**Background**

We build handling equipment and sell it through dealers, who install it in machine shops. Their customers want one arm to serve a row of machine tools. We need a six-axis industrial arm that runs on a floor track, with a small air gripper fitted. We expect to build 120 sets a year. Our shop cuts, forms, welds, machines, paints and assembles; its largest mill takes work about 1.1 m long. We also buy from foundries, forges, moulders, extruders, printing bureaus, gear cutters, heat treaters, and drive and electronics suppliers.

**Goals**

- Carry 20 kg, tool included, out to 1,811 mm from the arm's upright axis, measured to the wrist centre. The load's centre may lie 100 mm ahead of the flange and 100 mm to one side.
- Travel at least 4.5 m along the track, reaching 1 m/s in 0.5 s.
- Turn at least 300° about the upright axis. Bend the wrist ±120° with gripper and hoses fitted.
- Axis speeds, each on its own: 150°/s for the three main axes, 300°/s for the next two, 450°/s at the flange.
- Repeat within ±0.1 mm, approached from one side.
- Hold arm and workpiece if power or air fails.

**Constraints**

- Floor strip 7 m by 0.85 m; floor uneven by up to 20 mm.
- Arm's mounting face at most 320 mm above the floor.
- Complete mass at most 1,600 kg; no single length over 4 m, for delivery.
- Arm protected to IP54 against coolant mist and chips. Two shifts a day.
- Gripper hoses must not hang beside the forearm, where they catch on machine doors.
- Arm foot: 343 mm square, four M16 bolts at 290 mm, to fit dealers' existing pedestals.
- Tool flange: ISO 9409-1-80-6-M8.
- Supply from our existing control cabinet: 400 V, 1.5 kW on average, 24 V, and air at 6 bar.

---

## What the load asks of each axis

The load's centre is up to √(200² + 100²) = 224 mm from the wrist centre, as the flange stands 100 mm ahead of it. That gives 20 × 9.81 × 0.224 = 44 N m on J4 and J5, and about 20 N m on J6.

For J2 and J3 I budget 40 kg for the upper arm, 50 for the elbow, 22 for the forearm and 8 for the wrist, drives included. At full stretch:

- J2: (20 × 1.89 + 8 × 1.70 + 22 × 1.39 + 50 × 0.92 + 40 × 0.40) × 9.81 ≈ 1,400 N m
- J3: (20 × 1.10 + 8 × 0.91 + 22 × 0.60 + 50 × 0.13) × 9.81 ≈ 480 N m

The carriage moves about 470 kg. At 2 m/s² that is 0.94 kN, or about 1.1 kN with friction.

## Choices that set the layout

| Question | Chosen | Rejected, and why |
|---|---|---|
| Moving the carriage | Helical rack and pinion | A 40 mm ball screw, 5.5 m long, whips near 170 rpm; 1 m/s at 20 mm lead needs 3,000. A 50 mm steel-cord belt (about 2 MN) stretches nearly 3 mm over 5 m at 1.1 kN |
| Track bed | Two tube beams with cross members | A 40 mm slab, 0.75 × 6 m, weighs 1,400 kg alone |
| Track length | Three 2 m modules, 4.96 m travel | Two modules leave 2.96 m |
| Straight rail seats | 1 m bars milled loose, bedded in epoxy on the levelled frame | Milling the welded module: 2 m does not fit our mill |
| J6 motor | In the forearm, driving through J5 | Beyond J5: the motor is 120 mm long and the flange only 100 mm away |

## A track that is made true on site

The beams are 100 × 100 × 10 tube, on feet at most 800 mm apart. With about 5.2 kN at mid-span (half of 4.6 kN, plus 1.6 kN m of overhang over 0.56 m between rails), one sags 5,200 × 800³ / (48 × 210,000 × 4.92 × 10⁶) = 0.05 mm. The 10 mm wall also takes the M8 threads of the seats. A 150 mm tube would put the arm's foot at 337.5 mm with the feet fully raised, over the limit.

Twelve seats are aligned on jack screws, bedded on 2 mm of steel-filled epoxy, then screwed tight. A 5 mm rib on each seat locates the rail on one flank and, on the rack side, the rack on the other. Rails of 3,440 and 2,560 mm bridge the module joints.

A 19-tooth pinion moves the carriage 190 mm a turn. The 2.5 kW motor and 10:1 gearbox give 3.4 kN continuously up to about 0.6 m/s, and 2.5 × 0.9 / 1 = 2.25 kN at 1 m/s, twice the need. Slots and a push screw set the backlash. A felt pinion with an automatic lubricator greases the rack through two-shift running.

## Reaching 1,811 mm

The shoulder stands 150 mm forward of J1. The upper arm is 790 mm, and the 250 mm elbow offset with the 835 mm forearm gives √(250² + 835²) = 872 mm. Together they reach 1,812 mm.

| Axis | Motor and ratio | Rated / peak, N m | Static need, N m |
|---|---|---|---|
| J1 | 2 kW, 122.5:1 | 980 / 2,400 | none (upright) |
| J2 | 2.5 kW, 145:1 | 1,225 / 3,060 | 1,400 |
| J3 | 1 kW, 145:1 | 540 / 1,500 | 480 |
| J4 | 0.5 kW, 72:1 | 60 / 150 | 48 |
| J5 | 0.5 kW, 67.5:1 | 57 / 140 | 63 |
| J6 | 0.5 kW, 52.5:1 | 42 / 100 | 20 |

J4 and J5 include about 4 N m for the wrist itself. J6's train passes through J5, so its 20 N m can add to the 39 N m that the load then puts on J5. J1 to J3 use cycloidal reducers whose main bearings carry the next link, so the upper arm needs support on one side only. J1's reducer is hollow, and the harness rises through it.

## Hoses through the wrist

J4's spindle and the tool flange have 50 mm bores, and the gripper hoses run through them in one conduit. The J5 and J6 motors therefore lie beside this passage, in a trough closed by a cover. Hypoid pairs turn the drive across to J5 in little depth. Only one cheek continues to the wrist, and the forearm's end is cut back so that the gripper clears it through ±140°.

## Pieces and processes at 120 sets a year

| Pieces | Material | Process | What it asks of the shape |
|---|---|---|---|
| Beams, cross members | S235 tube | Sawn, welded | Square ends |
| Rail and rack seats | S235 flat | Sawn, milled | 1 m length |
| Carriage and adapter plates | S235, bought ground | Laser, drilled | Flat, 25 mm |
| Base, upper arm | Cast iron | Sand cast, milled | Draft, core openings |
| Turret | Ductile iron | Sand cast, milled | Stop lug must survive a blow |
| Elbow, forearm, wrist housings | A356 | Sand cast, milled | Even walls, low mass far out |
| Gear blocks, motor plates | 6061-T6 | Milled | Bores reached from two sides |
| Track pinion, small spur gears | 16MnCr5 | Hobbed, case-hardened | Ground bores |
| Spindle, J5 hub, tool flange | 42CrMo4 | Turned | Round, stepped |
| Motor covers, side cover | ABS V0 | Moulded | 3 mm walls, draft |
| Panels, guards | S235 sheet | Laser, bent | One thickness, clinch nuts |

Motors, reducers, rails, rack, hypoid and mitre pairs, bearings, chain and gripper are bought.

## Power, signals and air

At 400 V no motor takes more than 6 A continuously, so 1 mm² cores serve the large ones. The arm's cables and air hose run through a chain to a panel on the base, up through J1, then in loops past J2 and J3. Four cells in the base keep the arm's encoder counts. The arm's power socket uses all 39 contacts and has none spare.

## Assembly and service

1. Bolt, level and anchor the modules; bed the seats; fit rails and rack.
2. Fit carriage and track drive; set the backlash.
3. Build up base, J1 reducer and turret, then upper arm and elbow.
4. Build and shim forearm and wrist on the bench, then mount them.
5. Pull the harness, fill with lubricant, fit covers and cable chain, and master each arm axis at its notches and the track at its pin hole.
6. With the air on and the gripper's valve without current, see that the gripper closes; its two hoses are alike.

The rubber boot and seal round the harness are slit, so they come off with the plugs on.

## Check against the brief

| Target | Verdict |
|---|---|
| 1,811 mm reach | Met: 1,812 mm |
| 20 kg at that reach | Missed for continuous work at full stretch: J2 needs 1,400 N m against 1,225 rated. Its peak torque moves the load there, and its brake holds it. J5 is also over its rating, 63 N m against 57, when the load lies to one side along its axis. J2 must get a larger reducer and motor, rated for at least 1,400 N m at the joint, which cost weight and wider seats in turret and upper arm; J5 needs a motor with 63 / 57 = 1.11 times the torque, if its hypoid pair bears that. The model that follows has none of the changes named here and below, and all must be settled before its release |
| 4.5 m travel | Met: 4.96 m between buffers, about 4.8 m before the overtravel switch trips |
| 1 m/s in 0.5 s | Met: 1.1 kN needed, 2.25 available at 1 m/s |
| 300° turn, ±120° bend | Met by the joints: 340°, ±140°. The life of the hoses, bent so sharply within the wrist, is to be tested |
| Axis speeds, singly | Met by motor speed and ratio: 195, 175, 180, 360, 360 and 550°/s. To be tested with the full load at full stretch: raising it at 150°/s takes 1,400 × 2.62 / 0.8 = 4.6 kW from J2's 2.5 kW motor, as the reducer passes on 80%. The larger motor must give that for the length of the lift. J3 likewise takes 480 × 2.62 / 0.8 = 1.6 kW from 1 kW: its motor must be shown to give this so long, or grow too |
| ±0.1 mm | To be tested |
| Hold on power or air failure | Arm met at rest: J2's brake gives 12 × 145 = 1,740 N m against 1,400, J3's 5 × 145 = 725 against 480 and J5's 1.3 × 67.5 = 88 against 63. Missed for a stretched arm caught on its way down: only 340 of J2's is left to stop it, so J2 needs a stronger brake, sized for that stop. Gripper to be tested: its pressure-holding valve covers lost air, and for lost power the solenoid valve returns by spring to the position that feeds the gripper's closing port. An open gripper therefore closes too, and can crush a finger in its 20 mm gap. This stays open: the buyer must say whether the dealers' guards keep people out until the air is vented |
| Floor strip | Met: about 6.2 m with the chain's loop, by 0.75 m |
| Uneven floor | Met: feet adjust over 25 mm |
| Foot height | Met: 272.5 mm, 287.5 with feet fully up |
| Mass | Met by budget: 250 + 200 + 6 × 140 = 1,290 kg; to be weighed |
| 4 m lengths | Met: longest rigid piece is a 3,440 mm rail |
| IP54, two-shift duty | To be tested; the lives of reducers, gears and bearings are still to be calculated |
| Hoses, foot, flange | Met: hoses inside forearm and wrist; 343 mm square with four M16 at 290 mm; six M8 on an 80 mm circle |
| 1.5 kW average | To be tested; about 1 kW estimated. A waiting arm can rest on its brakes. Whether the cabinet has the seven amplifiers and the 5 V for the encoders is to be asked |

Weak spots, of which the J1 stop pin is not settled:

- **J5 play.** 0.06 mm at 43 mm radius becomes 0.14 mm at the flange on reversal, so accurate moves must finish from one side.
- **J6 with J5.** J6's motor also turns when J5 does. With J5 at 360°/s in the adverse sense, J6 is left with about 325°/s.
- **Track gearbox.** The motor's 7 kN peak means 212 N m on a 140 N m gearbox. The amplifier must therefore be set to limit it to 4.6 kN.
- **J1 stop pin.** Peak torque puts 2,400 / 0.15 = 16 kN on it, about 810 MPa at its surface, which is around yield. A runaway bends it, and it is then replaced. With 20 kg at full stretch and 195°/s the arm brings about 1.3 kJ, and the motor may still be pushing. Yielding right through, the pin resists with about 1.7 × 16 = 27 kN. Against a pushing motor that leaves 11 kN, which needs 1.3 / 11 = 0.12 m to stop the arm, and the pin stands only 83 mm out of its boss. Pin, boss and the turret's stop lug must therefore grow, and a test must show that the bending pin stops both.

design.py (build123d, millimetres) builds the pieces and their assembly, and ends with product, the parts list, where each made piece names the folder of its shop programs. Its other words: bodies: what moves as one, the first standing still; joins: how the copies of a body hold; joints: a tree, each at 0 in the pose drawn; stops: copies that meet at the end of a range; loops: pins that close a linkage; couples: gears, screws, belts and cables; order: each copy with the way it comes from, and how far; show: about six seconds of the product at work; stands: false if it is held, hung or bolted down; mounted: what a wall, door or bench holds; yearly: how many are made in a year; spec: the ratings, loads, sizes and flows of such a product; drives: what moves each axis; tools: tool points with their payload; harnesses: wires and cables with their ends, holds and runs, cut to length; tolerances: datums, sizes and fits that matter, by piece. Part 1 of 5:

FILE: design.py
"""Six-axis hollow-wrist arm (20 kg, 1811 mm reach) on a rack-and-pinion floor track of three bolted modules."""
import functools
import math
from contextlib import contextmanager

from build123d import *


# ---------------------------------------------------------------- axes and pose
SHOULDER_X, SHOULDER_Z = 150, 525
UPPER_ARM, ELBOW_OFFSET, FOREARM, WRIST = 790, 250, 835, 100
J1_POSE, J2_POSE, FOREARM_PITCH, J4_POSE, J5_POSE, J6_POSE = 173, 8.5, 59, 60, 20, -30

# ---------------------------------------------------------------- track
MODULE, MODULES, TRACK_START = 2000, 3, -2440  # near end
TRACK_END = TRACK_START + MODULE * MODULES
TUBE, BEAM_WALL, CROSS_WALL = 100, 10, 6
BEAM_X, BEAM_Z = 260, 95
FRAME_TOP, FRAME_INSIDE = BEAM_Z + TUBE / 2, BEAM_X - TUBE / 2
CROSS_Y = (200, 1000, 1800)
END_PLATE, END_PLATE_HALF, END_PLATE_LOW = 20, 375, 30
JOINT_BOLT_X, JOINT_BOLT_Z, JOINT_DOWEL_Z = 345, (55, 120), 88
JOINT_BOLTS = [(s * JOINT_BOLT_X, z) for s in (-1, 1) for z in JOINT_BOLT_Z] + [(s * 150, JOINT_DOWEL_Z) for s in (-1, 1)]
SEAT_BAR, SEAT, DATUM_RIB, BED = 35, 29.5, 5, 2  # no mill takes a module, so the seats are milled loose, then bedded and screwed on the levelled frame
SEAT_TOP = FRAME_TOP + SEAT
SEAT_PITCH, SEAT_GAP = MODULE // 2, 2  # two bars on each beam, as long as the mill travels
SEAT_ENDS = (SEAT_GAP / 2, SEAT_PITCH - SEAT_GAP / 2)
RAIL_X, RAIL_W, RAIL_H, RAIL_PITCH = 280, 34, 29, 80  # size 35 profile rail, ISO 12090-1
RAIL_LENGTHS = {"Guide rail": 43 * RAIL_PITCH, "Short guide rail": 32 * RAIL_PITCH}  # they bridge the module joints, and the two sides butt 880 apart
RAIL_END = 60
RAIL_HOLES = range(RAIL_END - RAIL_PITCH // 2, SEAT_PITCH, RAIL_PITCH // 2)  # at half the rail's pitch, so that all seats are alike
ALIGN_X, ALIGN_Y = RAIL_X + RAIL_W / 2 + 6, range(65, SEAT_PITCH, 145)
SEAT_ROW, RIB_ROW = [(272, y) for y in range(80, SEAT_PITCH, 120)], [(246, y) for y in range(140, SEAT_PITCH, 240)]  # screws under the rail, and beside the rack
SEAT_SCREWS = {1: SEAT_ROW, -1: [(-x, y) for x, y in SEAT_ROW + RIB_ROW]}
JACK_SCREWS, JACK_SCREW = [(x, y) for x in (238, 282) for y in (240, 760)], 25  # they set a seat's height and tilt
BLOCK_H, BLOCK_Y = 48, (-330, 250)
BLOCK_HOLES = [(x, y) for x in (-41, 41) for y in (-31, 31)]
RACK_PITCH, RACK_TEETH, RACK_SIDE, RACK_BACK_X, RACK_SCREW_X = 10, 100, 29, -229, -220
RACK_MODULE = 3
RACK_HELIX = math.degrees(math.acos(math.pi * RACK_MODULE / RACK_PITCH))  # the stock helical rack, right-handed: 100 teeth a metre
RACK_SKEW, RADIUS_A_TOOTH = math.tan(math.radians(RACK_HELIX)), RACK_PITCH / math.tau
RACK_LENGTH = RACK_TEETH * RACK_PITCH
RACK_BUTT = SEAT_PITCH // 2  # the racks butt in the middle of a seat, and bridge the joints of seats and modules
RACK_HOLES = [62.5 + 125 * k for k in range(8)]
RACK_DOWELS = [RACK_BUTT - 35]  # one pin in each length that the pinion runs on: the datum rib sets it straight
TRACK_PINION_TEETH = 19
TRACK_ZERO = (246, 90)  # a pin through the carriage plate into the rail seat masters the track
LUG, LUG_Y, LUG_Z, FLOOR_PLATE, HOLD_DOWN_TOP = 60, (340, 1140, 1660), 75, 20, 122  # hold-downs
STOP_X, STOP_Z, BUFFER = -18, 183, 70
FLAG_X, FLAG_Y, FLAG_Z, FLAG_HOLES = -BEAM_X - TUBE / 2, {"near": 440, "far": 1400}, SEAT_TOP - 17, (-30, 30)

# ---------------------------------------------------------------- carriage and cable chain
PLATE = 25
CARRIAGE_HALF, CARRIAGE_NEAR, CARRIAGE_FAR = 332, -570, 430
CARRIAGE_LOW = SEAT_TOP + BLOCK_H
CARRIAGE_TOP = CARRIAGE_LOW + PLATE
BASE_Z = CARRIAGE_TOP + PLATE
ADAPTER_BOLTS = [(x, y) for x in (-195, 195) for y in (-210, 0, 210)]
DRIVE_X, DRIVE_Y = RACK_BACK_X + RACK_SIDE - RACK_MODULE + RADIUS_A_TOOTH * TRACK_PINION_TEETH, -470
DRIVE_PLATE, GEARBOX_H = 15, 165
DRIVE_SLOTS = [(x, y) for x in (-72, 72) for y in (-72, 72)]
PUSH_X = DRIVE_X + 105
FELT_TEETH, FELT_Y = 14, -300  # rack lubricator
FELT_X = DRIVE_X - RADIUS_A_TOOTH * (TRACK_PINION_TEETH - FELT_TEETH)
GREASE_TEES, GREASE_TEE_SPIN, BLOCK_PORT_Y = [(285, -170), (285, -50)], 30, 48
SWITCH_Y, DOG_Y, DOG_W, DOG_LENGTH, DOG_H = -150, (-480, 340), 80, 80, 70
DOG_SCREWS = [(0, -22), (0, 22)]
CHAIN_X, CHAIN_W, CHAIN_H, CHAIN_PITCH, CHAIN_BEND = 101, 102, 50, 70, 45
GUIDE_WALL = 3
CHAIN_LOW = FRAME_TOP + GUIDE_WALL + CHAIN_H / 2
CHAIN_HIGH = CHAIN_LOW + CHAIN_PITCH / math.sin(math.radians(CHAIN_BEND / 2))
CHAIN_START, CHAIN_UPPER, CHAIN_LOWER = -585, 14, 71
CHAIN_END = CHAIN_START + (CHAIN_LOWER - CHAIN_UPPER) * CHAIN_PITCH
GUIDE_HALF = CHAIN_W / 2 + 2 + GUIDE_WALL
BRACKET_Y, BRACKET_LENGTH, BRACKET_TOP = -555, 125, 331
BRACKET_SCREWS = [(CHAIN_X + x, BRACKET_Y + y) for x in (-68, 68) for y in (20, 105)]

# ---------------------------------------------------------------- bought drives, insides
SERVOS = {"large": dict(side=130, length=165, cap=36, pilot=110, spigot=6, holes=145, screw=8, flange=12, shaft=24, fit=-0.02, reach=48, rotor=76, key=8, end_screw=6),
          "medium": dict(side=100, length=108, cap=28, pilot=95, spigot=6, holes=115, screw=6, flange=10, shaft=19, fit=0.01, reach=40, rotor=58, key=6, end_screw=6),
          "small": dict(side=60, length=97, cap=23, pilot=50, spigot=3, holes=70, screw=4, flange=7, shaft=9, fit=-0.02, reach=28, rotor=32, key=3, end_screw=3)}
SERVOS["long"] = dict(SERVOS["large"], length=192, fit=0.01)
SERVOS["sealed"] = SERVOS["small"]  # with M12 sockets
CYCLOIDS = {"J2": dict(flange=221, spigot=182, output=160, back=-26, case_circle=202, case_screw=8, out_circle=125, out_screw=12, motor=-6, servo="large"),
            "J3": dict(flange=183, spigot=148, output=130, back=-34, case_circle=166, case_screw=8, out_circle=100, out_screw=10, motor=-14, servo="medium")}
CASE_SCREWS, OUTPUT_SCREWS = 16, 12
KEY_RISE = {3: 1.2, 6: 2.5, 8: 3}  # DIN 6885 keys stand so far above their shafts

# ---------------------------------------------------------------- arm
STOCK, DRAFT, SHEET, SHELL = 3, 1.5, 3, 3
SHUT_OFF = 3  # the edges of the covers' openings lean so far, as the mould's halves shut on each other along them
EDGE_BREAK = 0.4  # on every cut edge that a hand meets
FOOT, FOOT_BOLT, FOOT_H, BASE_TOP, BASE_WALL, PANEL_Y = 343, 145, 24, 222, 13, -200
FOOT_BOLTS = [(x, y) for x in (-FOOT_BOLT, FOOT_BOLT) for y in (-FOOT_BOLT, FOOT_BOLT)]
TOOLING = 7  # holes that hold a casting on the mill
FOOT_TOOLING, DECK_TOOLING = [(x, y) for x in (-121, 121) for y in (-161, 161)], [(x, y) for x in (-70, 70) for y in (-70, 70)]
LIFTING_EYES = [(x, y) for x in (-155, 155) for y in (-108, 108)]
PANEL_SCREWS = [(x, z) for x in (-90, 90) for z in (36, 104, 172)]
J1_SEAT, J1_CASE_LOW, DECK_LOW, DECK_TOP, J1_MOTOR_Z, J1_LIP_Z = 218, 226, 272, 335, 330, 306
J1_SHAFT_CIRCLE, J1_CASE_CIRCLE, J1_GEAR_CIRCLE, J1_GEAR_Z = 130, 206, 78, 282
J1_STOP_R, J1_PIN, J1_SOCKET, J1_PIN_TOP, J1_LUG_LOW = 150, 24, (175, 115), 258, 230
J1_FLAT_Y = J1_STOP_R - 16
DRAIN = (130, 190, -10, 10, 0, 0.8)  # under the foot
J1_MODULE, J1_PINION_TEETH, J1_GEAR_TEETH = 2, 24, 80
J1_MOTOR_Y = J1_MODULE * (J1_PINION_TEETH + J1_GEAR_TEETH) / 2
CHEEK_R, CASE_Y, COLLAR_Y = 112, -62, 27
SHOULDER_OUTLINE = [(-98, 338, 26), (192, 338, 40), (226, 395, 60), (226, 598, 26), (-98, 606, 44)]
SHOULDER_FACE = [(-48, 368, 14), (172, 368, 18), (188, 395, 30), (188, 545, 14), (-48, 545, 18)]
SHOULDER_BOSSES, SHOULDER_POST = [(-78, 385), (-76, 560), (20, 584), (200, 412)], 140
ARM_INNER, ARM_PARTING, ARM_OUTER, OUTPUT_Y, ARM_WEB, ARM_WALL = -90, -118, -172, -96, -122, 10
ARM_HALF, ARM_LOW_R, ARM_TOP_R, CORE_PLUGS, CORE_PLUG, J2_STOP_R = 73, 120, 89, (222, 394, 568), 32, 157
ARM_COVER_SCREWS = [(x, z) for x in (-43, 43) for z in (225, 400, 575)]
ELBOW_R, ELBOW_FACE_Y, ELBOW_HALF, ELBOW_REAR, ELBOW_NOSE, ELBOW_LOW = 93, 5, 75, 90, 240, 160
ELBOW_OUTLINE = [(-58, -160, 34), (106, -160, 34), (106, -56, 22), (58, -40, 10), (58, 80, 22), (-76, 80, 24)]
ELBOW_BOSSES, ELBOW_POST = [(-30, -134), (80, -134), (84, -104), (-42, -94)], 100
J4_PINION, J4_MOTOR_Z, J4_CIRCLE, J4_CAP_SCREW = (187, 40), 120, 82, 52
J4_BLOCK_SCREWS = [(J4_PINION[0] + x, y) for x in (-25, 25) for y in (-24, 63)]
SPUR_PINION_TEETH, SPUR_WHEEL_TEETH = 20, 30  # module 1
SPUR_CENTRES, SPUR_POCKET, MOTOR_PLATE = (SPUR_PINION_TEETH + SPUR_WHEEL_TEETH) / 2, 32, 15
HYPOID_RATIO, HYPOID_LEAD = {"J4": 48, "J5": 45, "J6": 35}, {"J4": 5.75, "J5": -4.7, "J6": -6.2}  # single-start pinions; a left hand is negative
HYPOID_R, HYPOID_ADDENDUM, HYPOID_DEDENDUM = 8, 1.2, 1.5
PASSAGE, ROOT_X, MOUTH_X, STEP_X, TAPER_X = 50, 244, 632, 688, (730, 804)
J5_SWING, TOOL_ROOM, GUSSET_X, GUSSET_HALF = 140, 126, 750, 26
CHEEK_IN, CHEEK_RELIEF, J5_BEARING_Y, BLOCK_SEAT_Y, TROUGH_FLOOR, SEAM_Y, RIM_Y = -54, -61, -62, -73, -34, -88, -118
WRIST_MOTOR_X, BLOCK_NOSE_X, HYPOID_TIP_X = 630, 780, 814
BLOCK_X, BULKHEAD_HALF, BULKHEAD_FLOOR = WRIST_MOTOR_X + MOTOR_PLATE, 65, TROUGH_FLOOR + 2
WRIST_PINIONS = {"J5": (-93.5, 31), "J6": (-96.5, -31)}
WRIST_BLOCK_SCREWS, WRIST_BLOCK_DOWELS = [(x, 0) for x in (680, 710, 725, 770)], [(695, 0), (740, 0)]
WRIST_PLATE_SCREWS, WRIST_PLATE_DOWELS = [(-56, z) for z in (-56, 0, 56)], [(-107, z) for z in (-54, 54)]
FOREARM_COVER_SCREWS = [(x, s * z) for s in (-1, 1) for x, z in ((411, 62), (475, 67.5), (545, 67.5), (610, 67.5), (665, 67.5), (722, 67.5), (780, 59.5), (835, 56), (885, 25))]
LID, GASKET, GASKET_FITTED, GLAND_Y = 6, 1, 0.8, -51
J5_RING_CIRCLE, J5_CASE_CIRCLE, J5_HUB_CIRCLE, J5_HUB_Y = 48, 83, 104, -46
J5_HUB, J5_HUB_BACK, J5_HUB_SEAT, J5_HUB_O_RING, EAR_Y, HUB_FACE_X = 118, 53, 49.5, (90, 1.5), -26, 61
J5_HUB_SCREWS, J5_HUB_DOWELS = [s * a for s in (-1, 1) for a in (50, 70, 110, 155)], (90, 270)  # the front screws stand under the J6 ring, where the load comes in
J5_HUB_END, J6_HUB_END, MITRE_MODULE, MITRE_TEETH, MITRE_TOE = 81, 109, 2, 42, 37.6
MITRE, J6_BEARING_X, J6_RING_CIRCLE, J6_CASE_CIRCLE, CROSS_ROLLER = MITRE_MODULE * MITRE_TEETH / 2, 73, 65, 105, 15
J6_CASE_SCREWS, J6_CASE_DOWELS = (20, 60, 100, 140, 220, 260, 300, 340), (80, 280)
J6_SEAL, J6_SEAL_X, J6_O_RING_X, RING_COUNTERBORE = (75, 90, 8), 64, 50, 6.5
TOOL_CIRCLE = 80  # ISO 9409-1-80-6-M8
ADAPTER, GRIPPER_H, JAW_AT, JAW_STROKE = 14, 50, 16, 10
GRIPPER_CIRCLE, GRIPPER_SCREWS = 84, (55, 125, 235, 305)
GRIPPER_PORTS, GRIPPER_PORT_Z, HOSE_SLOT, HOSE_SLOT_FLOOR = [(-54.5, y) for y in (-4.5, 4.5)], 20, 16, 2

# ---------------------------------------------------------------- fasteners: pitch, clearance hole, counterbore, cap head, key, spanner
METRIC = {3: (0.5, 3.4, 6.5, 5.5, 2.5, 5.5), 4: (0.7, 4.5, 8.5, 7, 3, 7), 5: (0.8, 5.5, 9.5, 8.5, 4, 8), 6: (1, 6.6, 11, 10, 5, 10), 8: (1.25, 9, 14.5, 13, 6, 13),
          10: (1.5, 11, 17.5, 16, 8, 16), 12: (1.75, 13.5, 19.5, 18, 10, 18), 16: (2, 17.5, 26, 24, 14, 24)}
PITCH, CLEAR, COUNTERBORE, HEAD, SOCKET, SPANNER = ({m: row[k] for m, row in METRIC.items()} for k in range(6))
ADD, CUT, KEEP = Mode.ADD, Mode.SUBTRACT, Mode.INTERSECT
CENTRE = ((0, 0),)
CLINCH = {4: (5.4, 7.9, 2), 5: (6.4, 8.7, 2), 6: (8.7, 11, 4)}  # self-clinching nuts: shank, body, height
CLINCH_HOLE = {m: row[0] for m, row in CLINCH.items()}
BEARINGS = {"30202": (15, 35, 11.75), "32904": (20, 37, 12), "6912": (60, 85, 13), "6013": (65, 100, 18)}
TAPERED = {"30202": (11, 10), "32904": (12, 9)}  # ISO 355: widths of cone and cup
PINION_BEARING, CROSS_BEARING = BEARINGS["30202"][2], BEARINGS["32904"][2]
BEARING_SEAT = {number: outside - 0.02 for number, (_, outside, _) in BEARINGS.items()}
SHIM = 0.5  # each shim is picked from a set in steps of 0.01, after measuring
# Mastering notches, in pairs that line up across a joint at its zero: axis, face, floor and outline
ZERO_MARKS = {"J1": (("z", BASE_TOP, BASE_TOP - 2, (-2, 2, -142, -124)), ("z", J1_LUG_LOW, J1_LUG_LOW + 2, (-172, -128, -2, 2))),
              "J2": (("y", CASE_Y, CASE_Y + 4, (SHOULDER_X + 107, SHOULDER_X + 118, SHOULDER_Z - 2, SHOULDER_Z + 2)), ("y", ARM_INNER, ARM_INNER - 9, (110, 125, -2, 2))),
              "J3": (("y", ARM_INNER, ARM_INNER - 9, (-94, -79, UPPER_ARM - 2, UPPER_ARM + 2)), ("y", CASE_Y, CASE_Y + 4, (-99, -89, -2, 2))),
              "J4": (("x", ELBOW_NOSE, ELBOW_NOSE - 3, (-2, 2, ELBOW_OFFSET + 63, ELBOW_OFFSET + 74)), ("x", ROOT_X, ROOT_X + 3, (-2, 2, 54, 64))),
              "J5": (("y", CHEEK_IN, CHEEK_IN - 3, (FOREARM - 64, FOREARM - 54, -2, 2)), ("y", J5_HUB_Y, J5_HUB_Y + 3, (-64, -54, -2, 2))),
              "J6": (("x", J6_BEARING_X, J6_BEARING_X - 3, (56, 65, -2, 2)), ("z", WRIST, WRIST - 3, (46.5, 55, -2, 2)))}


# ================================================================ features
def spot(axis, h, u=0, v=0):
    """The point at h along an axis; u and v are the other two coordinates, in the order x, y, z."""
    return {"x": (h, u, v), "y": (u, h, v), "z": (u, v, h)}[axis]


def on(way, h, u=0, v=0, spin=0):
    """A place whose z points along way ("x", "-y", ...) and whose x points along u."""
    axis = way[-1]
    return Location(Plane(spot(axis, h, u, v), x_dir=spot(axis, 0, 1), z_dir=spot(axis, -1 if way[0] == "-" else 1))) * Rot(0, 0, spin)


def across(axis, h):
    return {"x": Plane.YZ.offset(h), "y": Plane.XZ.offset(-h), "z": Plane.XY.offset(h)}[axis]


def around(d, angles, centre=(0, 0)):
    return [(centre[0] + d / 2 * math.cos(math.radians(a)), centre[1] + d / 2 * math.sin(math.radians(a))) for a in angles]


def circle_of(d, count, first=0, centre=(0, 0)):
    return around(d, [first + 360 * k / count for k in range(count)], centre)


def outline(corners):
    """A sketch through corners (u, v) or (u, v, radius)."""
    points = [c[:2] for c in corners]
    if sum(a[0] * b[1] - b[0] * a[1] for a, b in zip(points, points[1:] + points[:1])) < 0:
        points.reverse()
    with BuildSketch(mode=Mode.PRIVATE) as sketch:
        Polygon(*points, align=None)
        for c in corners:
            if len(c) > 2 and c[2]:
                fillet(sketch.vertices().sort_by_distance((c[0], c[1], 0))[0], c[2])
    return sketch.sketch


def rectangle(u0, u1, v0, v1, r=0):
    return outline([(u0, v0, r), (u1, v0, r), (u1, v1, r), (u0, v1, r)])


def square(side, r=0):
    return rectangle(-side / 2, side / 2, -side / 2, side / 2, r)


def disc(d, u=0, v=0):
    return Sketch([Face(Wire.make_circle(d / 2, Plane((u, v, 0))))])


def hexagon(flats):
    return outline(circle_of(flats / math.cos(math.pi / 6), 6))


def prism(sketch, h0, h1, axis="z", draft=0, mode=ADD):
    """Extrudes a sketch from h0 to h1; with draft it narrows toward h1."""
    plane = across(axis, h0)
    solid = extrude(Sketch([f if f.normal_at().Z > 0 else -f for f in sketch.faces()]), abs(h1 - h0), taper=draft, mode=Mode.PRIVATE)
    if plane.z_dir.dot(Vector(spot(axis, h1 - h0))) < 0:
        solid = solid.mirror(Plane.XY)
    add(plane * solid, mode=mode)


def block(x0, x1, y0, y1, z0, z1, mode=ADD):
    prism(rectangle(x0, x1, y0, y1), z0, z1, mode=mode)


def turned(profile, axis="z", at=CENTRE, mode=ADD):
    """Revolves a closed profile of (diameter, h) or (diameter, h, radius) about each place."""
    half = Plane.XZ * outline([(p[0] / 2, *p[1:]) for p in profile])
    solid = Solid.revolve(half.face(), 360, Axis.Z)
    add([on(axis, 0, u, v) * solid for u, v in at], mode=mode)


def stepped(start, steps, edge, hollow, through):
    """The profile of steps (diameter, end), with a lead-in chamfer on each edge of the metal."""
    way, out = math.copysign(edge, steps[0][1] - start), 2 * edge * (1 if hollow else -1)
    points = [(0, start)]
    for k, (d, end) in enumerate(steps):
        first = edge and (k == 0 or (steps[k - 1][0] - d) / out > 1.5)
        last = edge and (through if k == len(steps) - 1 else (steps[k + 1][0] - d) / out > 1.5)
        points += [(d + out, start), (d, start + way)] if first else [(d, start)]
        points += [(d, end - way), (d + out, end)] if last else [(d, end)]
        start = end
    return points + [(0, start)]


def shaft(start, *steps, axis="z", at=CENTRE, edge=0.5):
    turned(stepped(start, steps, edge, False, True), axis, at)


def bore(start, *steps, axis="z", at=CENTRE, edge=0.5, through=False):
    turned(stepped(start, steps, edge, True, through), axis, at, CUT)


def rod(d, h0, h1, axis="z", at=CENTRE):
    shaft(h0, (d, h1), axis=axis, at=at, edge=0)


def hole(d, h0, h1, axis="z", at=CENTRE):
    bore(h0, (d, h1), axis=axis, at=at, edge=0)


def tapped(m, face, end, axis="z", at=CENTRE):
    """Blind threads from face to end, drilled three pitches deeper."""
    bore(face, (m, end), (round(m - PITCH[m] + 0.01, 1), end + math.copysign(3 * PITCH[m], end - face)), axis=axis, at=at, edge=0)


def counterbored(m, face, seat, end, axis="z", at=CENTRE):
    bore(face, (COUNTERBORE[m], seat), (CLEAR[m], end), axis=axis, at=at, edge=0)


def key(d, width, z0, z1):
    block(0, d / 2 + KEY_RISE[width], -width / 2 + 0.01, width / 2 - 0.01, z0, z1)


def keyway(d, width, z0, z1):
    block(0, d / 2 + KEY_RISE[width] + 0.2, -width / 2, width / 2, z0, z1, CUT)


def o_ring_groove(d, h, axis="z"):
    """Squeezes a 2 mm cord by a quarter against a bore of diameter d."""
    turned([(d - 3, h - 1.35), (d + 1, h - 1.35), (d + 1, h + 1.35), (d - 3, h + 1.35)], axis, mode=CUT)


def face_groove(inside, cord, face, inward, axis="z", at=CENTRE):
    """Squeezes an O-ring by a quarter under a flat face."""
    outside, floor = inside + 2.8 * cord, face + inward * 0.75 * cord
    turned([(inside, face), (outside, face), (outside, floor), (inside, floor)], axis, at, CUT)


def dowel_holes(d, face, end, axis="z", at=CENTRE):
    """Blind, and drilled 2 deeper than they are reamed."""
    bore(face, (d, end), (round(d - 0.2, 1), end + math.copysign(2, end - face)), axis=axis, at=at, edge=0)


def zero_mark(joint, moving):
    axis, face, floor, sides = ZERO_MARKS[joint][moving]
    prism(rectangle(*sides, 1.9), face, floor, axis, mode=CUT)


def backlash(module):
    """Off each gear. J1's pair is ground close, as its play shows at the tool; it runs free on centres up to 0.16 short."""
    return 0.06 if module == J1_MODULE else 0.06 * module


def involute(module, teeth, helix=0):
    """The section of a 20 degree gear, with a tooth on +x."""
    stretch = 1 / math.cos(math.radians(helix))
    pitch, pressure = stretch * module * teeth / 2, math.atan(stretch * math.tan(math.radians(20)))
    base, root, tip = pitch * math.cos(pressure), pitch - 1.25 * module, pitch + module
    unwound = lambda r: math.tan(a := math.acos(min(base / r, 1))) - a
    half = lambda r: (stretch * math.pi * module / 2 - backlash(module)) / (2 * pitch) + unwound(pitch) - unwound(r)
    point = lambda r, a: Vector(r * math.cos(a), r * math.sin(a))
    radii = [max(base, root) + (tip - max(base, root)) * f for f in ((0, 0.12, 0.35, 0.65, 1) if helix else (0, 0.4, 1))]
    edges = []
    for k in range(teeth):
        a, step = 2 * math.pi * k / teeth, 2 * math.pi / teeth
        for side in (-1, 1):
            edges += [Edge.make_three_point_arc(*[point(r, a + side * half(r)) for r in radii[n:n + 3]]) for n in range(0, len(radii) - 1, 2)]
            if base > root:
                edges.append(Edge.make_line(point(root, a + side * half(base)), point(base, a + side * half(base))))
        edges.append(Edge.make_three_point_arc(point(tip, a - half(tip)), point(tip, a), point(tip, a + half(tip))))
        edges.append(Edge.make_three_point_arc(point(root, a + half(root)), point(root, a + step / 2), point(root, a + step - half(root))))
    return Sketch([Face(Wire(edges))])


def helical_gear(module, teeth, helix, z0, z1):
    twist = (z1 - z0) * math.sin(math.radians(helix)) / (module * teeth / 2)
    add(Solid.extrude_linear_with_rotation(Pos(0, 0, z0) * involute(module, teeth, helix).face(), (0, 0, z0), (0, 0, z1 - z0), math.degrees(twist)))


def rim(part, axis, h):
    """The edges that lie in the plane at h along an axis."""
    k = "xyz".index(axis)
    return [e for e in part.edges() if all(abs(tuple(e @ t)[k] - h) < 1e-3 for t in (0, 0.3, 0.6, 1))]


def thick_plate(sketch, h0, h1, axis="z"):
    """Cut from plate, with the edges of both faces broken."""
    with BuildPart(mode=Mode.PRIVATE) as blank:
        prism(sketch, h0, h1, axis)
        chamfer(rim(blank, axis, h0) + rim(blank, axis, h1), EDGE_BREAK)
    add(blank.part)


def lump(sketch, low, high, r_low, r_high, parting=0, draft=DRAFT):
    """A cast body along y, drafted both ways from its parting, with rounded rims."""
    with BuildPart(mode=Mode.PRIVATE) as body:
        for end, r in ((low, r_low), (high, r_high)):
            if end != parting:
                prism(sketch, parting, end, "y", draft)
                if r:
                    fillet(rim(body, "y", end), r)
    return body.part


def inset(corners, by):
    with BuildSketch(mode=Mode.PRIVATE) as sketch:
        add(outline(corners))
        offset(amount=-by)
    return sketch.sketch


def servo_holes(size, centre=(0, 0)):
    return circle_of(SERVOS[size]["holes"], 4, 45, centre)


# ================================================================ the arm's castings: skin and room as cast, then machined
@functools.cache
def base_skin():
    with BuildPart() as box:
        prism(rectangle(-107, 107, PANEL_Y - 5.8, -40, 8), -STOCK, 196, draft=1.1)
        fillet(rim(box, "z", 196), 3)
    with BuildPart() as skin:
        turned([(0, -STOCK), (324, -STOCK), (288, 200, 3), (277, 203, 3), (275, BASE_TOP + STOCK), (0, BASE_TOP + STOCK)])
        add(box.part)
        prism(square(FOOT, 26), -STOCK, FOOT_H + 2, draft=2)
        fillet([e for e in skin.edges(Select.NEW) if e.geom_type == GeomType.CIRCLE and e.center().Z > FOOT_H], 6)
        prism(rectangle(-38, 38, 100, J1_STOP_R + 30, 22), -STOCK, J1_SOCKET[0] + STOCK, draft=1.1)  # boss for the J1 stop
    return skin.part


@functools.cache
def base_room():
    with BuildPart() as room:
        turned([(0, -STOCK), (324 - 2 * BASE_WALL, -STOCK), (288 - 2 * BASE_WALL, 196, 16), (0, 196)])
        prism(rectangle(-81, 81, 36, 178, 10), PANEL_Y - 8, -60, "y")
        prism(rectangle(-38, 38, 122, 200, 14), -STOCK, 196, mode=CUT)
    return room.part


def make_base():
    """Its foot is the arm's standard mounting face: 343 square, four M16."""
    with BuildPart() as part:
        add(base_skin())
        add(base_room(), mode=CUT)
        block(-200, 200, PANEL_Y, 200, 0, BASE_TOP, KEEP)
        bore(FOOT_H + 8, (32, FOOT_H), (CLEAR[16], 0), at=FOOT_BOLTS, edge=0)
        bore(BASE_TOP, (160, J1_SEAT), (76, J1_SEAT - 4), (68, 190))  # reducer pilot and cable tube seat
        bore(190, (24, 198), (CLEAR[12], J1_SEAT), at=circle_of(J1_SHAFT_CIRCLE, 10), edge=0)
        block(-60, 60, J1_FLAT_Y, 200, J1_SOCKET[0], BASE_TOP, CUT)
        bore(J1_SOCKET[0], (J1_PIN, J1_SOCKET[1]), (J1_PIN - 0.5, J1_SOCKET[1] - 2), at=[(0, J1_STOP_R)])
        bore(FOOT_H + 8, (32, FOOT_H), (12, 0), at=LIFTING_EYES, edge=0)  # the folded arm is slung from four M12 eyebolts in these
        block(*DRAIN, CUT)
        zero_mark("J1", False)
        tapped(6, PANEL_Y, PANEL_Y + 12, "y", PANEL_SCREWS)
        hole(TOOLING, 0, 30, at=FOOT_TOOLING)
        hole(TOOLING, 190, BASE_TOP, at=DECK_TOOLING)
    return part.part


SHOULDER = (SHOULDER_X, SHOULDER_Z)
COLLAR_SCREWS = around(202, (150, 210, 250, 290), SHOULDER)
TAIL_TOOLING = [(-140, -26), (-128, 52), (112, 53)]
EYEBOLT, EYEBOLT_Z, DECK_CLAMP, DECK_SPOT_Z = (-148, 30), 334, (20, -100), 331
GREASE_PLUGS, J1_OUTLET, J2_OUTLET, J3_OUTLET = [(34, 310), (-14, 316), (-42, 310)], (-55, -53), (SHOULDER_X - 79, SHOULDER_Z), (0, 61)  # grease ways
CORNER_PLUG, CORNER_PLUG_Y = (-60, 303), 164


@functools.cache
def turret_skin():
    slope = 190 * math.tan(math.radians(1.1))
    with BuildPart() as deck:
        turned([(0, 260), (246, 260), (268, 284, 8), (268, 320, 10), (236, 342), (0, 342)])
        prism(outline([(-112, 0), (112, 0), (70, 177, 24), (-70, 177, 24)]), 260, 342)
        prism(outline([(-190, 266 + slope), (0, 266), (138, 269, 20), (190, 312), (190, DECK_TOP - slope), (0, DECK_TOP), (-190, DECK_TOP - slope)]), -200, 200, "x", mode=KEEP)
    with BuildSketch() as cheek:
        add(disc(2 * CHEEK_R, *SHOULDER))
        add(outline([(44, 290), (150, 280, 30), (184, 312, 24), (170, 440), (60, 495), (-8, 462, 8), (-8, 436, 12), (44, 400, 30)]))
    with BuildPart() as skin:
        add(deck.part)
        add(lump(cheek.sketch, CASE_Y - STOCK, 0, 0, 0))
        add(lump(disc(2 * CHEEK_R, *SHOULDER), 0, COLLAR_Y + STOCK, 0, 0))
        add(lump(outline([(-104, 284, 12), (-150, 284, 20), (-176, 308, 14), (-176, 337, 10), (-104, 337, 12)]), -44, 62, 8, 8))  # tail for the eyebolt
        add(lump(outline([(-122, J1_LUG_LOW, 4), (-164, J1_LUG_LOW, 4), (-170, 310), (-122, 310)]), -12, 12, 0, 0))  # J1 stop lug
        add(lump(outline([(-120, 263, 4), (-158, 263, 8), (-164, 305), (-120, 305)]), -30, 30, 3, 3))  # and its haunch
    return skin.part


@functools.cache
def turret_room():
    with BuildPart() as room:
        turned([(0, COLLAR_Y + STOCK + 1), (174, COLLAR_Y + STOCK + 1), (174, -3, 4), (0, -3)], "y", [SHOULDER])
        turned([(0, CASE_Y - STOCK - 1), (176, CASE_Y - STOCK - 1), (173, -25, 4), (0, -25)], "y", [SHOULDER])
        turned([(0, 260), (164, 260), (164, 303, 4), (0, 303)])
        add(lump(outline([(70, 346, 12), (152, 346, 12), (148, 400, 12), (70, 400, 12)]), CASE_Y - STOCK - 1, -22, 0, 8, CASE_Y - STOCK - 1, 3))
    return room.part


def cycloid_seat(joint, centre):
    """Pilot, bolt ring and motor face for a reducer."""
    c = CYCLOIDS[joint]
    s = SERVOS[c["servo"]]
    bore(CASE_Y, (c["spigot"], c["back"] + 4), axis="y", at=[centre], edge=1)
    tapped(c["case_screw"], CASE_Y, CASE_Y + 19, "y", circle_of(c["case_circle"], CASE_SCREWS, 0, centre))
    bore(c["motor"], (s["pilot"], c["motor"] - s["spigot"] - 1), (50, c["back"]), axis="y", at=[centre])
    hole(s["screw"], c["motor"], c["back"] + 4, "y", servo_holes(c["servo"], centre))


def make_turret():
    with BuildPart() as part:
        add(turret_skin())
        add(turret_room(), mode=CUT)
        hole(2 * CHEEK_R + 4, CASE_Y - 10, CASE_Y, "y", [SHOULDER])
        hole(2 * CHEEK_R + 4, COLLAR_Y + 10, COLLAR_Y, "y", [SHOULDER])
        hole(180, COLLAR_Y, CYCLOIDS["J2"]["motor"], "y", [SHOULDER])
        cycloid_seat("J2", SHOULDER)
        tapped(6, COLLAR_Y, COLLAR_Y - 12, "y", COLLAR_SCREWS)
        hole(234, 258, DECK_LOW)
        bore(DECK_LOW, (180, 278), (170, J1_LIP_Z), (72, 314), (60, 340))  # pilot, gear room and seal seat
        tapped(10, DECK_LOW, DECK_LOW + 18, at=circle_of(J1_CASE_CIRCLE, 8, 22.5))
        prism(rectangle(-90, 90, J1_MOTOR_Y - 67, 190, 11), J1_MOTOR_Z, 345, mode=CUT)
        bore(J1_MOTOR_Z, (110, J1_MOTOR_Z - 7), (58, 279), at=[(0, J1_MOTOR_Y)])
        hole(16, 279, 276, at=[(0, J1_MOTOR_Y)])
        tapped(8, J1_MOTOR_Z, J1_MOTOR_Z - 15, at=servo_holes("large", (0, J1_MOTOR_Y)))
        tapped(8, 177, 165, "y", GREASE_PLUGS)
        hole(6.8, 170, J1_MOTOR_Y, "y", GREASE_PLUGS[1:2])
        hole(COUNTERBORE[8], 177, CORNER_PLUG_Y, "y", [CORNER_PLUG])
        tapped(8, CORNER_PLUG_Y, CORNER_PLUG_Y - 10, "y", [CORNER_PLUG])
        for at, m, z in ((EYEBOLT, 10, EYEBOLT_Z), (DECK_CLAMP, 6, DECK_SPOT_Z)):
            hole(28, 350, z, at=[at])
            tapped(m, z, z - 2 * m, at=[at])
        bore(350, (28, DECK_SPOT_Z), (10, DECK_SPOT_Z - 12), (8.5, 304), at=[J1_OUTLET], edge=0)
        hole(8, 0, -24, "y", [J2_OUTLET])
        hole(TOOLING, 260, 350, at=TAIL_TOOLING)
        zero_mark("J1", True)
        zero_mark("J2", False)
    return part.part


def upper_arm_outline():
    """A waist between two hubs; the flanks run into the hubs on tangents."""
    flare = lambda r, angle, z: (r * math.cos(math.radians(angle)), z + r * math.sin(math.radians(angle)))
    low, top = flare(ARM_LOW_R, 16, 0), flare(ARM_TOP_R, -7, UPPER_ARM)
    side = [low, (ARM_HALF, low[1] + (low[0] - ARM_HALF) / math.tan(math.radians(16))), (ARM_HALF, top[1] - (top[0] - ARM_HALF) / math.tan(math.radians(7))), top]
    with BuildSketch(mode=Mode.PRIVATE) as sketch:
        with BuildLine():
            FilletPolyline(*side, radius=300)
            FilletPolyline(*[(-x, z) for x, z in side], radius=300)
            ThreePointArc(low, (0, -ARM_LOW_R), (-low[0], low[1]))
            ThreePointArc(top, (0, UPPER_ARM + ARM_TOP_R), (-top[0], top[1]))
        make_face()
    return sketch.sketch


ARM_HUBS = (("J2", 0, 186), ("J3", UPPER_ARM, 136))
ARM_BOSS, ARM_CLAMPS, ARM_EARTH = (52, J2_STOP_R), [(20, 150), (20, 650)], (-17, 235)
J3_STOP_R, J3_BUFFER, J3_STOPS = 118, 44, (-186, 86)
ARM_BUFFERS = [(0, J2_STOP_R), (0, UPPER_ARM - J3_STOP_R)]


@functools.cache
def upper_arm_skin():
    with BuildPart() as skin:
        add(lump(upper_arm_outline(), ARM_OUTER, ARM_INNER, 16, 10, ARM_PARTING, 3))
        for _, z, d in ARM_HUBS:
            turned([(0, ARM_OUTER - 1), (d + 4, ARM_OUTER - 1), (d - 2, ARM_WEB - 2, 6), (0, ARM_WEB - 2)], "y", [(0, z)], CUT)
        turned([(0, ARM_INNER - 6), (30, ARM_INNER - 6), (26, ARM_INNER + 10, 2), (0, ARM_INNER + 10)], "y", [ARM_BOSS])
        prism(rectangle(61, 73, 88, 118, 3), ARM_INNER - 2, ARM_INNER + 3, "y", 5)
    return skin.part


@functools.cache
def upper_arm_room():
    half = ARM_HALF - ARM_WALL - 1
    with BuildPart() as room:
        prism(outline([(-half - 24, 108, 20), (half + 24, 108, 20), (half, 190, 200), (half, 706, 20), (-half, 706, 20), (-half, 190, 200)]), ARM_OUTER + ARM_WALL, ARM_INNER - ARM_WALL, "y")
        fillet(rim(room, "y", ARM_OUTER + ARM_WALL) + rim(room, "y", ARM_INNER - ARM_WALL), 8)
        turned([(0, ARM_INNER), (60, ARM_INNER), (44, ARM_INNER - 25), (0, ARM_INNER - 25)], "y", ARM_BUFFERS, CUT)  # bosses behind the stops
        rod(CORE_PLUG - 5, ARM_PARTING, ARM_INNER + 1, "y", [(0, z) for z in CORE_PLUGS])
    return room.part


def make_upper_arm():
    with BuildPart() as part:
        add(upper_arm_skin())
        add(upper_arm_room(), mode=CUT)
        for joint, z, _ in ARM_HUBS:
            c = CYCLOIDS[joint]
            bore(ARM_INNER, (c["output"], OUTPUT_Y), axis="y", at=[(0, z)], edge=1)
            counterbored(c["out_screw"], ARM_WEB - 6, ARM_WEB, OUTPUT_Y, "y", circle_of(c["out_circle"], OUTPUT_SCREWS, 0, (0, z)))
            bore(ARM_WEB - 6, (COUNTERBORE[10], ARM_WEB), (10, OUTPUT_Y), axis="y", at=[(0, z)], edge=0)  # grease inlet
        hole(CORE_PLUG, ARM_INNER, ARM_INNER - ARM_WALL - 1, "y", [(0, z) for z in CORE_PLUGS])
        bore(ARM_INNER, (52, ARM_INNER - 1), (16, ARM_INNER - 26), axis="y", at=ARM_BUFFERS, edge=0)
        hole(34, ARM_INNER + 12, ARM_INNER + 8, "y", [ARM_BOSS])
        hole(10, ARM_INNER + 8, ARM_INNER - ARM_WALL - 1, "y", [ARM_BOSS])
        hole(6, ARM_OUTER, ARM_OUTER + ARM_WALL + 1, "y", [*ARM_COVER_SCREWS, *ARM_CLAMPS, ARM_EARTH])
        hole(TOOLING, ARM_OUTER, ARM_PARTING, "y", [(0, z) for z in CORE_PLUGS])
        zero_mark("J2", True)
        zero_mark("J3", False)
    return part.part


J4_AXIS = (0, ELBOW_OFFSET)
J4_CAP_SCREWS = [(y, ELBOW_OFFSET + z) for y in (-J4_CAP_SCREW, J4_CAP_SCREW) for z in (-J4_CAP_SCREW, J4_CAP_SCREW)]
ELBOW_PLATE_SCREWS = around(164, (246, 275, 304))
SIDE_COVER_SCREWS, VALVE_SCREWS = [(178, 250), (210, 210)], [(128, 205), (128, 250)]
SIDE_COVER_TAP, SIDE_COVER_DRILL = 8.2, 9.5  # cut with a bottoming tap, as J4's oil bath lies behind
USER_POST = (80, -20)
OIL_PLUGS, WEB_TOOLING = [(182, 286), (152, 290)], [(79, 101), (94, 101), (86, 118)]
WEB_POCKET = [(67, 80, 10), (104, 50, 8), (104, 128, 12), (70, 128, 12)]
CAP_SEAT_LOW, CAP_SEAT_FILLET, J4_SEAT_X = 176, 4, 150
PLATE_SEAT = (-110, 150, ELBOW_FACE_Y, 20, -110, 94)


@functools.cache
def elbow_skin():
    with BuildSketch() as web:
        add(disc(2 * ELBOW_R))
        add(outline([(-40, 70), (70, 9), (133, 9, 6), (133, 44, 12), (122, 66, 30), (122, 130, 30), (148, 156), (148, 215), (88, 215), (84, 172, 20), (30, 132, 8), (22, 94, 14)]))
    with BuildPart() as skin:
        add(lump(outline([(ELBOW_REAR - 5, ELBOW_LOW - 5), (228, ELBOW_LOW - 5), (228, 308, 30), (196, 336, 30), (ELBOW_REAR - 5, 336)]), -ELBOW_HALF, ELBOW_HALF + STOCK, 0, 0))
        fillet([e for y in (-ELBOW_HALF, ELBOW_HALF + STOCK) for e in rim(skin, "y", y) if e.center().X > 100 and e.center().Z > 170], 14)
        turned([(0, 200), (146, 200), (144, 228), (134, ELBOW_NOSE + STOCK), (0, ELBOW_NOSE + STOCK + 2)], "x", [J4_AXIS])
        add(lump(web.sketch, CASE_Y - STOCK, ELBOW_FACE_Y + STOCK, 0, 0))
        for angle in J3_STOPS:  # lugs that meet the J3 buffer
            face = math.copysign(J3_BUFFER / 2, angle)
            prism(Rot(0, 0, angle - 90) * rectangle(98, J3_STOP_R + 9, face, face + math.copysign(24, angle), 4), CASE_Y, ARM_INNER + 4, "y", 2)
    return skin.part


@functools.cache
def elbow_room():
    with BuildPart() as room:
        turned([(0, 50), (125, 50), (125, 199, 6), (84, 199), (84, 250), (0, 250)], "x", [J4_AXIS])
        turned([(0, ELBOW_FACE_Y + STOCK + 1), (136, ELBOW_FACE_Y + STOCK + 1), (136, -11, 4), (0, -11)], "y")
        turned([(0, CASE_Y - STOCK - 1), (142, CASE_Y - STOCK - 1), (139, -33, 4), (0, -33)], "y")
        add(lump(outline(WEB_POCKET), CASE_Y - STOCK - 1, -14, 0, 4, CASE_Y - STOCK - 1, 3))
    return room.part


def make_elbow_housing():
    with BuildPart() as part:
        add(elbow_skin())
        add(elbow_room(), mode=CUT)
        hole(2 * ELBOW_R + 4, CASE_Y - 10, CASE_Y, "y")
        block(*PLATE_SEAT, CUT)
        hole(142, ELBOW_FACE_Y, CYCLOIDS["J3"]["motor"], "y")
        cycloid_seat("J3", (0, 0))
        tapped(6, ELBOW_FACE_Y, ELBOW_FACE_Y - 12, "y", ELBOW_PLATE_SCREWS)
        block(60, 250, ELBOW_HALF, 90, 140, 350, CUT)
        bore(ELBOW_HALF, (5, ELBOW_HALF - SIDE_COVER_TAP), (4.2, ELBOW_HALF - SIDE_COVER_DRILL), axis="y", at=SIDE_COVER_SCREWS, edge=0)
        tapped(4, ELBOW_HALF, ELBOW_HALF - 7, "y", VALVE_SCREWS)
        bore(ELBOW_HALF, (10, ELBOW_HALF - 14), (8.5, 20), axis="y", at=OIL_PLUGS, edge=0)
        prism(outline([(40, CAP_SEAT_LOW), (ELBOW_REAR, CAP_SEAT_LOW, CAP_SEAT_FILLET), (ELBOW_REAR, 350), (40, 350)]), -90, 90, "y", mode=CUT)
        bore(ELBOW_REAR, (130, ELBOW_REAR + 12), axis="x", at=[J4_AXIS])
        tapped(6, ELBOW_REAR, ELBOW_REAR + 14, "x", J4_CAP_SCREWS)
        block(ELBOW_NOSE, 260, -90, 90, 160, 340, CUT)
        bore(ELBOW_NOSE, (120, 229), (104, 225), (BEARING_SEAT["6013"], 206), (90, 195), axis="x", at=[J4_AXIS])  # seal and front bearing
        block(J4_SEAT_X, 240, -90, 90, 140, ELBOW_LOW, CUT)
        hole(J4_NOSE_D + 3, ELBOW_LOW, ELBOW_LOW + 2.7, at=[J4_PINION])
        bore(ELBOW_LOW + 2.7, (J4_NOSE_D, J4_NOSE + 8), (22, 226), at=[J4_PINION])  # both steps open into the oil bath as one window
        tapped(6, ELBOW_LOW, ELBOW_LOW + 14, at=J4_BLOCK_SCREWS)
        hole(TOOLING, -20, 10, "y", WEB_TOOLING)
        hole(8, -10, -32, "y", [J3_OUTLET])
        tapped(5, ELBOW_FACE_Y, ELBOW_FACE_Y - 10, "y", [USER_POST])
        zero_mark("J3", True)
        zero_mark("J4", False)
    return part.part


# x, y of the gear side, half height there, half height on the axis, y of the roof, half width of the roof, radii of these three corners
FOREARM_ROOT = [(252, -52, 30, 60, 52, 30, 44, 50, 44), (300, -54, 34, 62, 52, 29, 38, 24, 18), (350, -86, 57, 70, 53, 28, 22, 15, 12), (400, RIM_Y - STOCK, 73.5, 76, 54, 28, 4, 14, 12)]
FOREARM_BEAM = [FOREARM_ROOT[-1], (TAPER_X[0], *FOREARM_ROOT[-1][1:]), *[(x, RIM_Y - STOCK, 61.5, 64, 54, 28, 4, 14, 12) for x in (TAPER_X[1], 905)]]
FOREARM_PAD, PAD_Z = [(x, y) for x in (526, 610) for y in (-10, -57)], -77
EDGE_SCREWS, EDGE_Z = [(404 + 68 * k, -96) for k in range(4)], -71.5
WRIST_OIL_PLUGS = [(700, z) for z in (-57.5, 57.5)]  # fill and vent, in the cover
TROUGH_X, TROUGH_END = 412, WRIST_MOTOR_X + 39
HAUNCH_ROOM = [(316, -48, 36, 20), (350, -73, 47, 12), (385, -99, 57, 8), (402, -106, 55, 8)]  # x, floor, half width and corner: it follows the skin, for an even wall
BULKHEAD_SEAT = (WRIST_MOTOR_X - 10, BLOCK_X + 13, -BULKHEAD_HALF, BULKHEAD_HALF)

BLOCK_SEAT = [(x, s * z, 6) for s in (-1, 1) for x, z in ((TROUGH_END - 8, 62), (STEP_X, 62), (BLOCK_NOSE_X + 7, 53))[::s]]


def forearm_section(x, low, side, half, top, roof, r_low, r_side, r_top):
    below, above = math.atan2(half - side, -low), math.atan2(half - roof, top - 5)
    ridge = r_side * math.sin((above - below) / 2) / math.cos((above + below) / 2)  # puts the widest line on the parting
    return across("x", x) * outline([(low, -side, r_low), (ridge, -half, r_side), (top, -roof, r_top), (top, roof, r_top), (ridge, half, r_side), (low, side, r_low)])


@functools.cache
def forearm_skin():
    with BuildPart() as nose:
        block(FOREARM, 920, -130, 70, -90, 90)
        turned([(0, -130), (123.5, -130), (132, 70), (0, 70)], "y", [(FOREARM, 0)], CUT)
    with BuildPart() as seam:
        block(392, 920, RIM_Y - 10, SEAM_Y, -90, 90)
        loft([across("y", SEAM_Y) * forearm_lid(380), across("y", RIM_Y - 10) * forearm_lid(380, 0.8)], ruled=True, mode=CUT)
    with BuildPart() as tool_room:  # the gripper at both ends of J5's swing
        for s in (-1, 1):
            with Locations(Pos(FOREARM, 0, 0) * Rot(0, 90 + s * J5_SWING, 0) * Pos(0, 0, 150)):
                Cylinder(TOOL_ROOM / 2, 200)
        block(600, 920, CHEEK_IN + STOCK, 70, -90, 90, KEEP)
    with BuildPart() as skin:
        loft([forearm_section(*row) for row in FOREARM_ROOT])
        loft([forearm_section(*row) for row in FOREARM_BEAM], ruled=True)
        turned([(0, ROOT_X - STOCK - 2), (118, ROOT_X - STOCK), (118, 262, 4), (96, 276), (0, 276)], "x")
        add(nose.part, mode=CUT)
        add(seam.part, mode=CUT)
        prism(rectangle(510, 626, PAD_Z - 3.5, -66, 2), 0, -72, "y", 1.2)
        prism(outline([(MOUTH_X - 8, 70), (MOUTH_X + 26, -8, 10), (STEP_X - 3, -23, 4), (STEP_X, CHEEK_IN + STOCK), (930, CHEEK_IN + STOCK), (930, 70)]), -90, 90, mode=CUT)
        add(tool_room.part, mode=CUT)
        prism(outline([(STEP_X - 8, -28), (STEP_X, -28), (GUSSET_X, CHEEK_IN + STOCK), (GUSSET_X, CHEEK_IN), (STEP_X - 8, CHEEK_IN)]), -GUSSET_HALF, GUSSET_HALF)
    return skin.part


def trough_outline(grow=0):
    with BuildSketch(mode=Mode.PRIVATE) as sketch:
        side = [(TROUGH_X, 63, 22), (TAPER_X[0], 63, 10), (TAPER_X[1], 51, 30), (FOREARM + 51, 51, 50)]
        add(outline(side + [(x, -z, r) for x, z, r in side[::-1]]))
        if grow:
            offset(amount=grow)
    return sketch.sketch


@functools.cache
def forearm_room():
    """The trough for the wrist's motors and gears, the tunnel for the tool lines and the cable hole between them."""
    with BuildPart() as room:
        prism(trough_outline(), RIM_Y - STOCK - 1, TROUGH_FLOOR, "y")
        prism(outline([(TROUGH_END, 0), (TROUGH_END, BLOCK_SEAT_Y - 2, 4), (900, BLOCK_SEAT_Y - 2), (900, 0)]), -70, 70, mode=CUT)
        turned([(0, 230), (PASSAGE + 4, 230), (PASSAGE + 4, 274), (76, 290), (76, 330), (0, 330)], "x")
        loft([across("x", x) * outline([(low, -half + 1, 10), (0, -half, 10), (top, -22, 10), (top, 22, 10), (0, half, 10), (low, half - 1, 10)])
              for x, low, half, top in ((316, -44, 46, 43), (400, -27, 62, 46), (STEP_X + 4, -27, 62, 46))], ruled=True)
        loft([across("x", x) * outline([(low, -half, r), (-10, -half), (-10, half), (low, half, r)]) for x, low, half, r in HAUNCH_ROOM], ruled=True)
        rod(26, 396, 420, "x", [(GLAND_Y, 0)])
    return room.part


def cheek_outline():
    side = [(GUSSET_X, GUSSET_HALF, 0), (STEP_X + 1, GUSSET_HALF, 11), (STEP_X + 1, 100, 0), (920, 100, 0)]
    return outline(side + [(x, -z, r) for x, z, r in side[::-1]])


def make_forearm():
    wrist = [(FOREARM, 0)]
    with BuildPart() as part:
        add(forearm_skin())
        add(forearm_room(), mode=CUT)
        block(ROOT_X, 920, RIM_Y, 70, -90, 90, KEEP)
        bore(ROOT_X, (62, ROOT_X + 6), axis="x")
        tapped(8, ROOT_X, ROOT_X + 19, "x", circle_of(J4_CIRCLE, 8, 22.5))
        prism(cheek_outline(), CHEEK_RELIEF, CHEEK_IN + STOCK, "y", mode=CUT)
        rod(118, J5_BEARING_Y, CHEEK_IN, "y", wrist)
        prism(outline(BLOCK_SEAT), BLOCK_SEAT_Y - 4, BLOCK_SEAT_Y, "y", mode=CUT)
        prism(rectangle(*BULKHEAD_SEAT, 11), RIM_Y, BULKHEAD_FLOOR, "y", mode=CUT)
        hole(100, BLOCK_SEAT_Y - 4, BLOCK_SEAT_Y, "y", wrist)
        bore(BLOCK_SEAT_Y, (95, J5_BEARING_Y), (72, CHEEK_IN), axis="y", at=wrist)
        hole(4, J5_BEARING_Y, CHEEK_IN, "y", circle_of(J5_CASE_CIRCLE, 12, 0, wrist[0]))
        tapped(6, BLOCK_SEAT_Y, BLOCK_SEAT_Y + 14, "y", WRIST_BLOCK_SCREWS[:3])
        hole(6, BLOCK_SEAT_Y, CHEEK_RELIEF, "y", WRIST_BLOCK_SCREWS[3:])
        dowel_holes(6, BLOCK_SEAT_Y, BLOCK_SEAT_Y + 11, "y", WRIST_BLOCK_DOWELS)
        tapped(4, RIM_Y, RIM_Y + 11, "y", FOREARM_COVER_SCREWS)
        block(500, 640, -80, 10, PAD_Z - 10, PAD_Z, CUT)
        hole(8, PAD_Z, -58, at=FOREARM_PAD)
        bore(EDGE_Z - 5, (12.5, EDGE_Z), edge=0, at=EDGE_SCREWS)
        tapped(6, EDGE_Z, EDGE_Z + 10, at=EDGE_SCREWS[:1])
        hole(6, EDGE_Z, -60, at=EDGE_SCREWS[1:])
        zero_mark("J4", True)
        zero_mark("J5", False)
    return part.part


WRIST_PLUG, WRIST_PLUG_Z = (46, 0), -53


@functools.cache
def wrist_skin():
    with BuildPart() as skin:
        turned([(0, 26), (70, 26), (99, 35, 6), (101, 54, 4), (120, 61, 3), (120, 80), (0, 80)], "x")
        prism(outline([(27.5, 0), (29, 62), (J6_BEARING_X + 2, 62), (J6_BEARING_X + 3.5, 0), (J6_BEARING_X + 2, -62), (29, -62)]), -70, 70, mode=KEEP)
        with BuildSketch(mode=Mode.PRIVATE) as ear:
            with BuildLine():
                low, high = around(J5_HUB, (-60, 60))
                ThreePointArc(high, (-J5_HUB / 2, 0), low)
                Polyline(low, (57, -36), (57, 36), high)
            make_face()
        add(lump(ear.sketch, J5_HUB_Y - 2, EAR_Y, 0, 0, EAR_Y))
        turned([(0, -40), (19, -40), (17, WRIST_PLUG_Z - 1.5), (0, WRIST_PLUG_Z - 2)], at=[WRIST_PLUG])
    return skin.part


def make_wrist_housing():
    with BuildPart() as part:
        add(wrist_skin())
        block(J6_BEARING_X, 90, -70, 70, -70, 70, CUT)
        block(-70, HUB_FACE_X, -70, J5_HUB_Y, -70, 70, CUT)
        bore(J6_BEARING_X, (88, 36), (63, 31), (56, 26), axis="x")  # mitre gear room and rear seal seat
        bore(J6_BEARING_X, (J6_SEAL[1], J6_SEAL_X), axis="x")  # front seal seat
        hole(88, J5_HUB_Y, -35.5, "y")
        tapped(5, J6_BEARING_X, J6_BEARING_X - 9, "x", around(J6_CASE_CIRCLE, J6_CASE_SCREWS))
        tapped(6, J5_HUB_Y, J5_HUB_Y + 13.5, "y", around(J5_HUB_CIRCLE, J5_HUB_SCREWS))
        dowel_holes(4, J5_HUB_Y, J5_HUB_Y + 11, "y", around(J5_HUB_CIRCLE, J5_HUB_DOWELS))
        dowel_holes(4, J6_BEARING_X, J6_BEARING_X - 8, "x", around(J6_CASE_CIRCLE, J6_CASE_DOWELS))
        bore(WRIST_PLUG_Z - 10, (14, WRIST_PLUG_Z), (8, -40), at=[WRIST_PLUG], edge=0)  # drains the wrist's oil
        zero_mark("J5", True)
        zero_mark("J6", False)
    return part.part


# ================================================================ covers
def insert_bosses(body, places, face):
    """Bosses for M5 heat-set inserts under a cover's roof."""
    for sizes, wall, mode in (((11, 11.2, 12.5), SHELL / 2, ADD), ((6, 6, 4.5), SHELL, CUT)):
        with BuildPart(mode=Mode.PRIVATE) as bosses:
            turned([(0, face), *zip(sizes, (face, face + 9, face + 60)), (0, face + 60)], "y", places)
            add(body(wall), mode=KEEP)
        add(bosses.part, mode=mode)


@functools.cache
def shoulder_body(wall):
    with BuildPart(mode=Mode.PRIVATE) as body:
        shoulder, face = 180 - wall * 0.4, 226 - wall
        sections = [inset(SHOULDER_OUTLINE, wall - 1), inset(SHOULDER_OUTLINE, wall + 2.5), inset(SHOULDER_FACE, wall * 0.4 + 0.5)]
        loft([across("y", y) * s for y, s in zip((COLLAR_Y + SHEET, shoulder, face), sections)], ruled=True)
        fillet(rim(body, "y", shoulder) + rim(body, "y", face), 14 - wall)
    return body.part


def side_opening(x0, x1, face, top, r):
    """An opening in a cover's side, which widens from its top to the cover's open face."""
    lean = (top - face) * math.tan(math.radians(SHUT_OFF))
    return outline([(x0 - lean, face), (x1 + lean, face), (x1, top, r), (x0, top, r)])


def shoulder_window(mode):
    """Round the J1 motor."""
    prism(side_opening(-67, 67, COLLAR_Y, J1_MOTOR_Y + 67, 4), 320, 348, mode=mode)


def make_shoulder_cover():
    with BuildPart() as part:
        add(shoulder_body(0))
        add(shoulder_body(SHELL), mode=CUT)
        insert_bosses(shoulder_body, SHOULDER_BOSSES, COLLAR_Y + SHEET + SHOULDER_POST)
        shoulder_window(CUT)
    return part.part


@functools.cache
def elbow_body(wall):
    with BuildPart(mode=Mode.PRIVATE) as body:
        prism(inset(ELBOW_OUTLINE, wall) if wall else outline(ELBOW_OUTLINE), ELBOW_FACE_Y + SHEET, 128 - wall, "y", DRAFT)
        fillet(rim(body, "y", 128 - wall), 16 - wall)
    return body.part


def elbow_window(mode):
    """The cable way."""
    prism(side_opening(67, 89, ELBOW_FACE_Y, 52, 10), -66, -36, mode=mode)
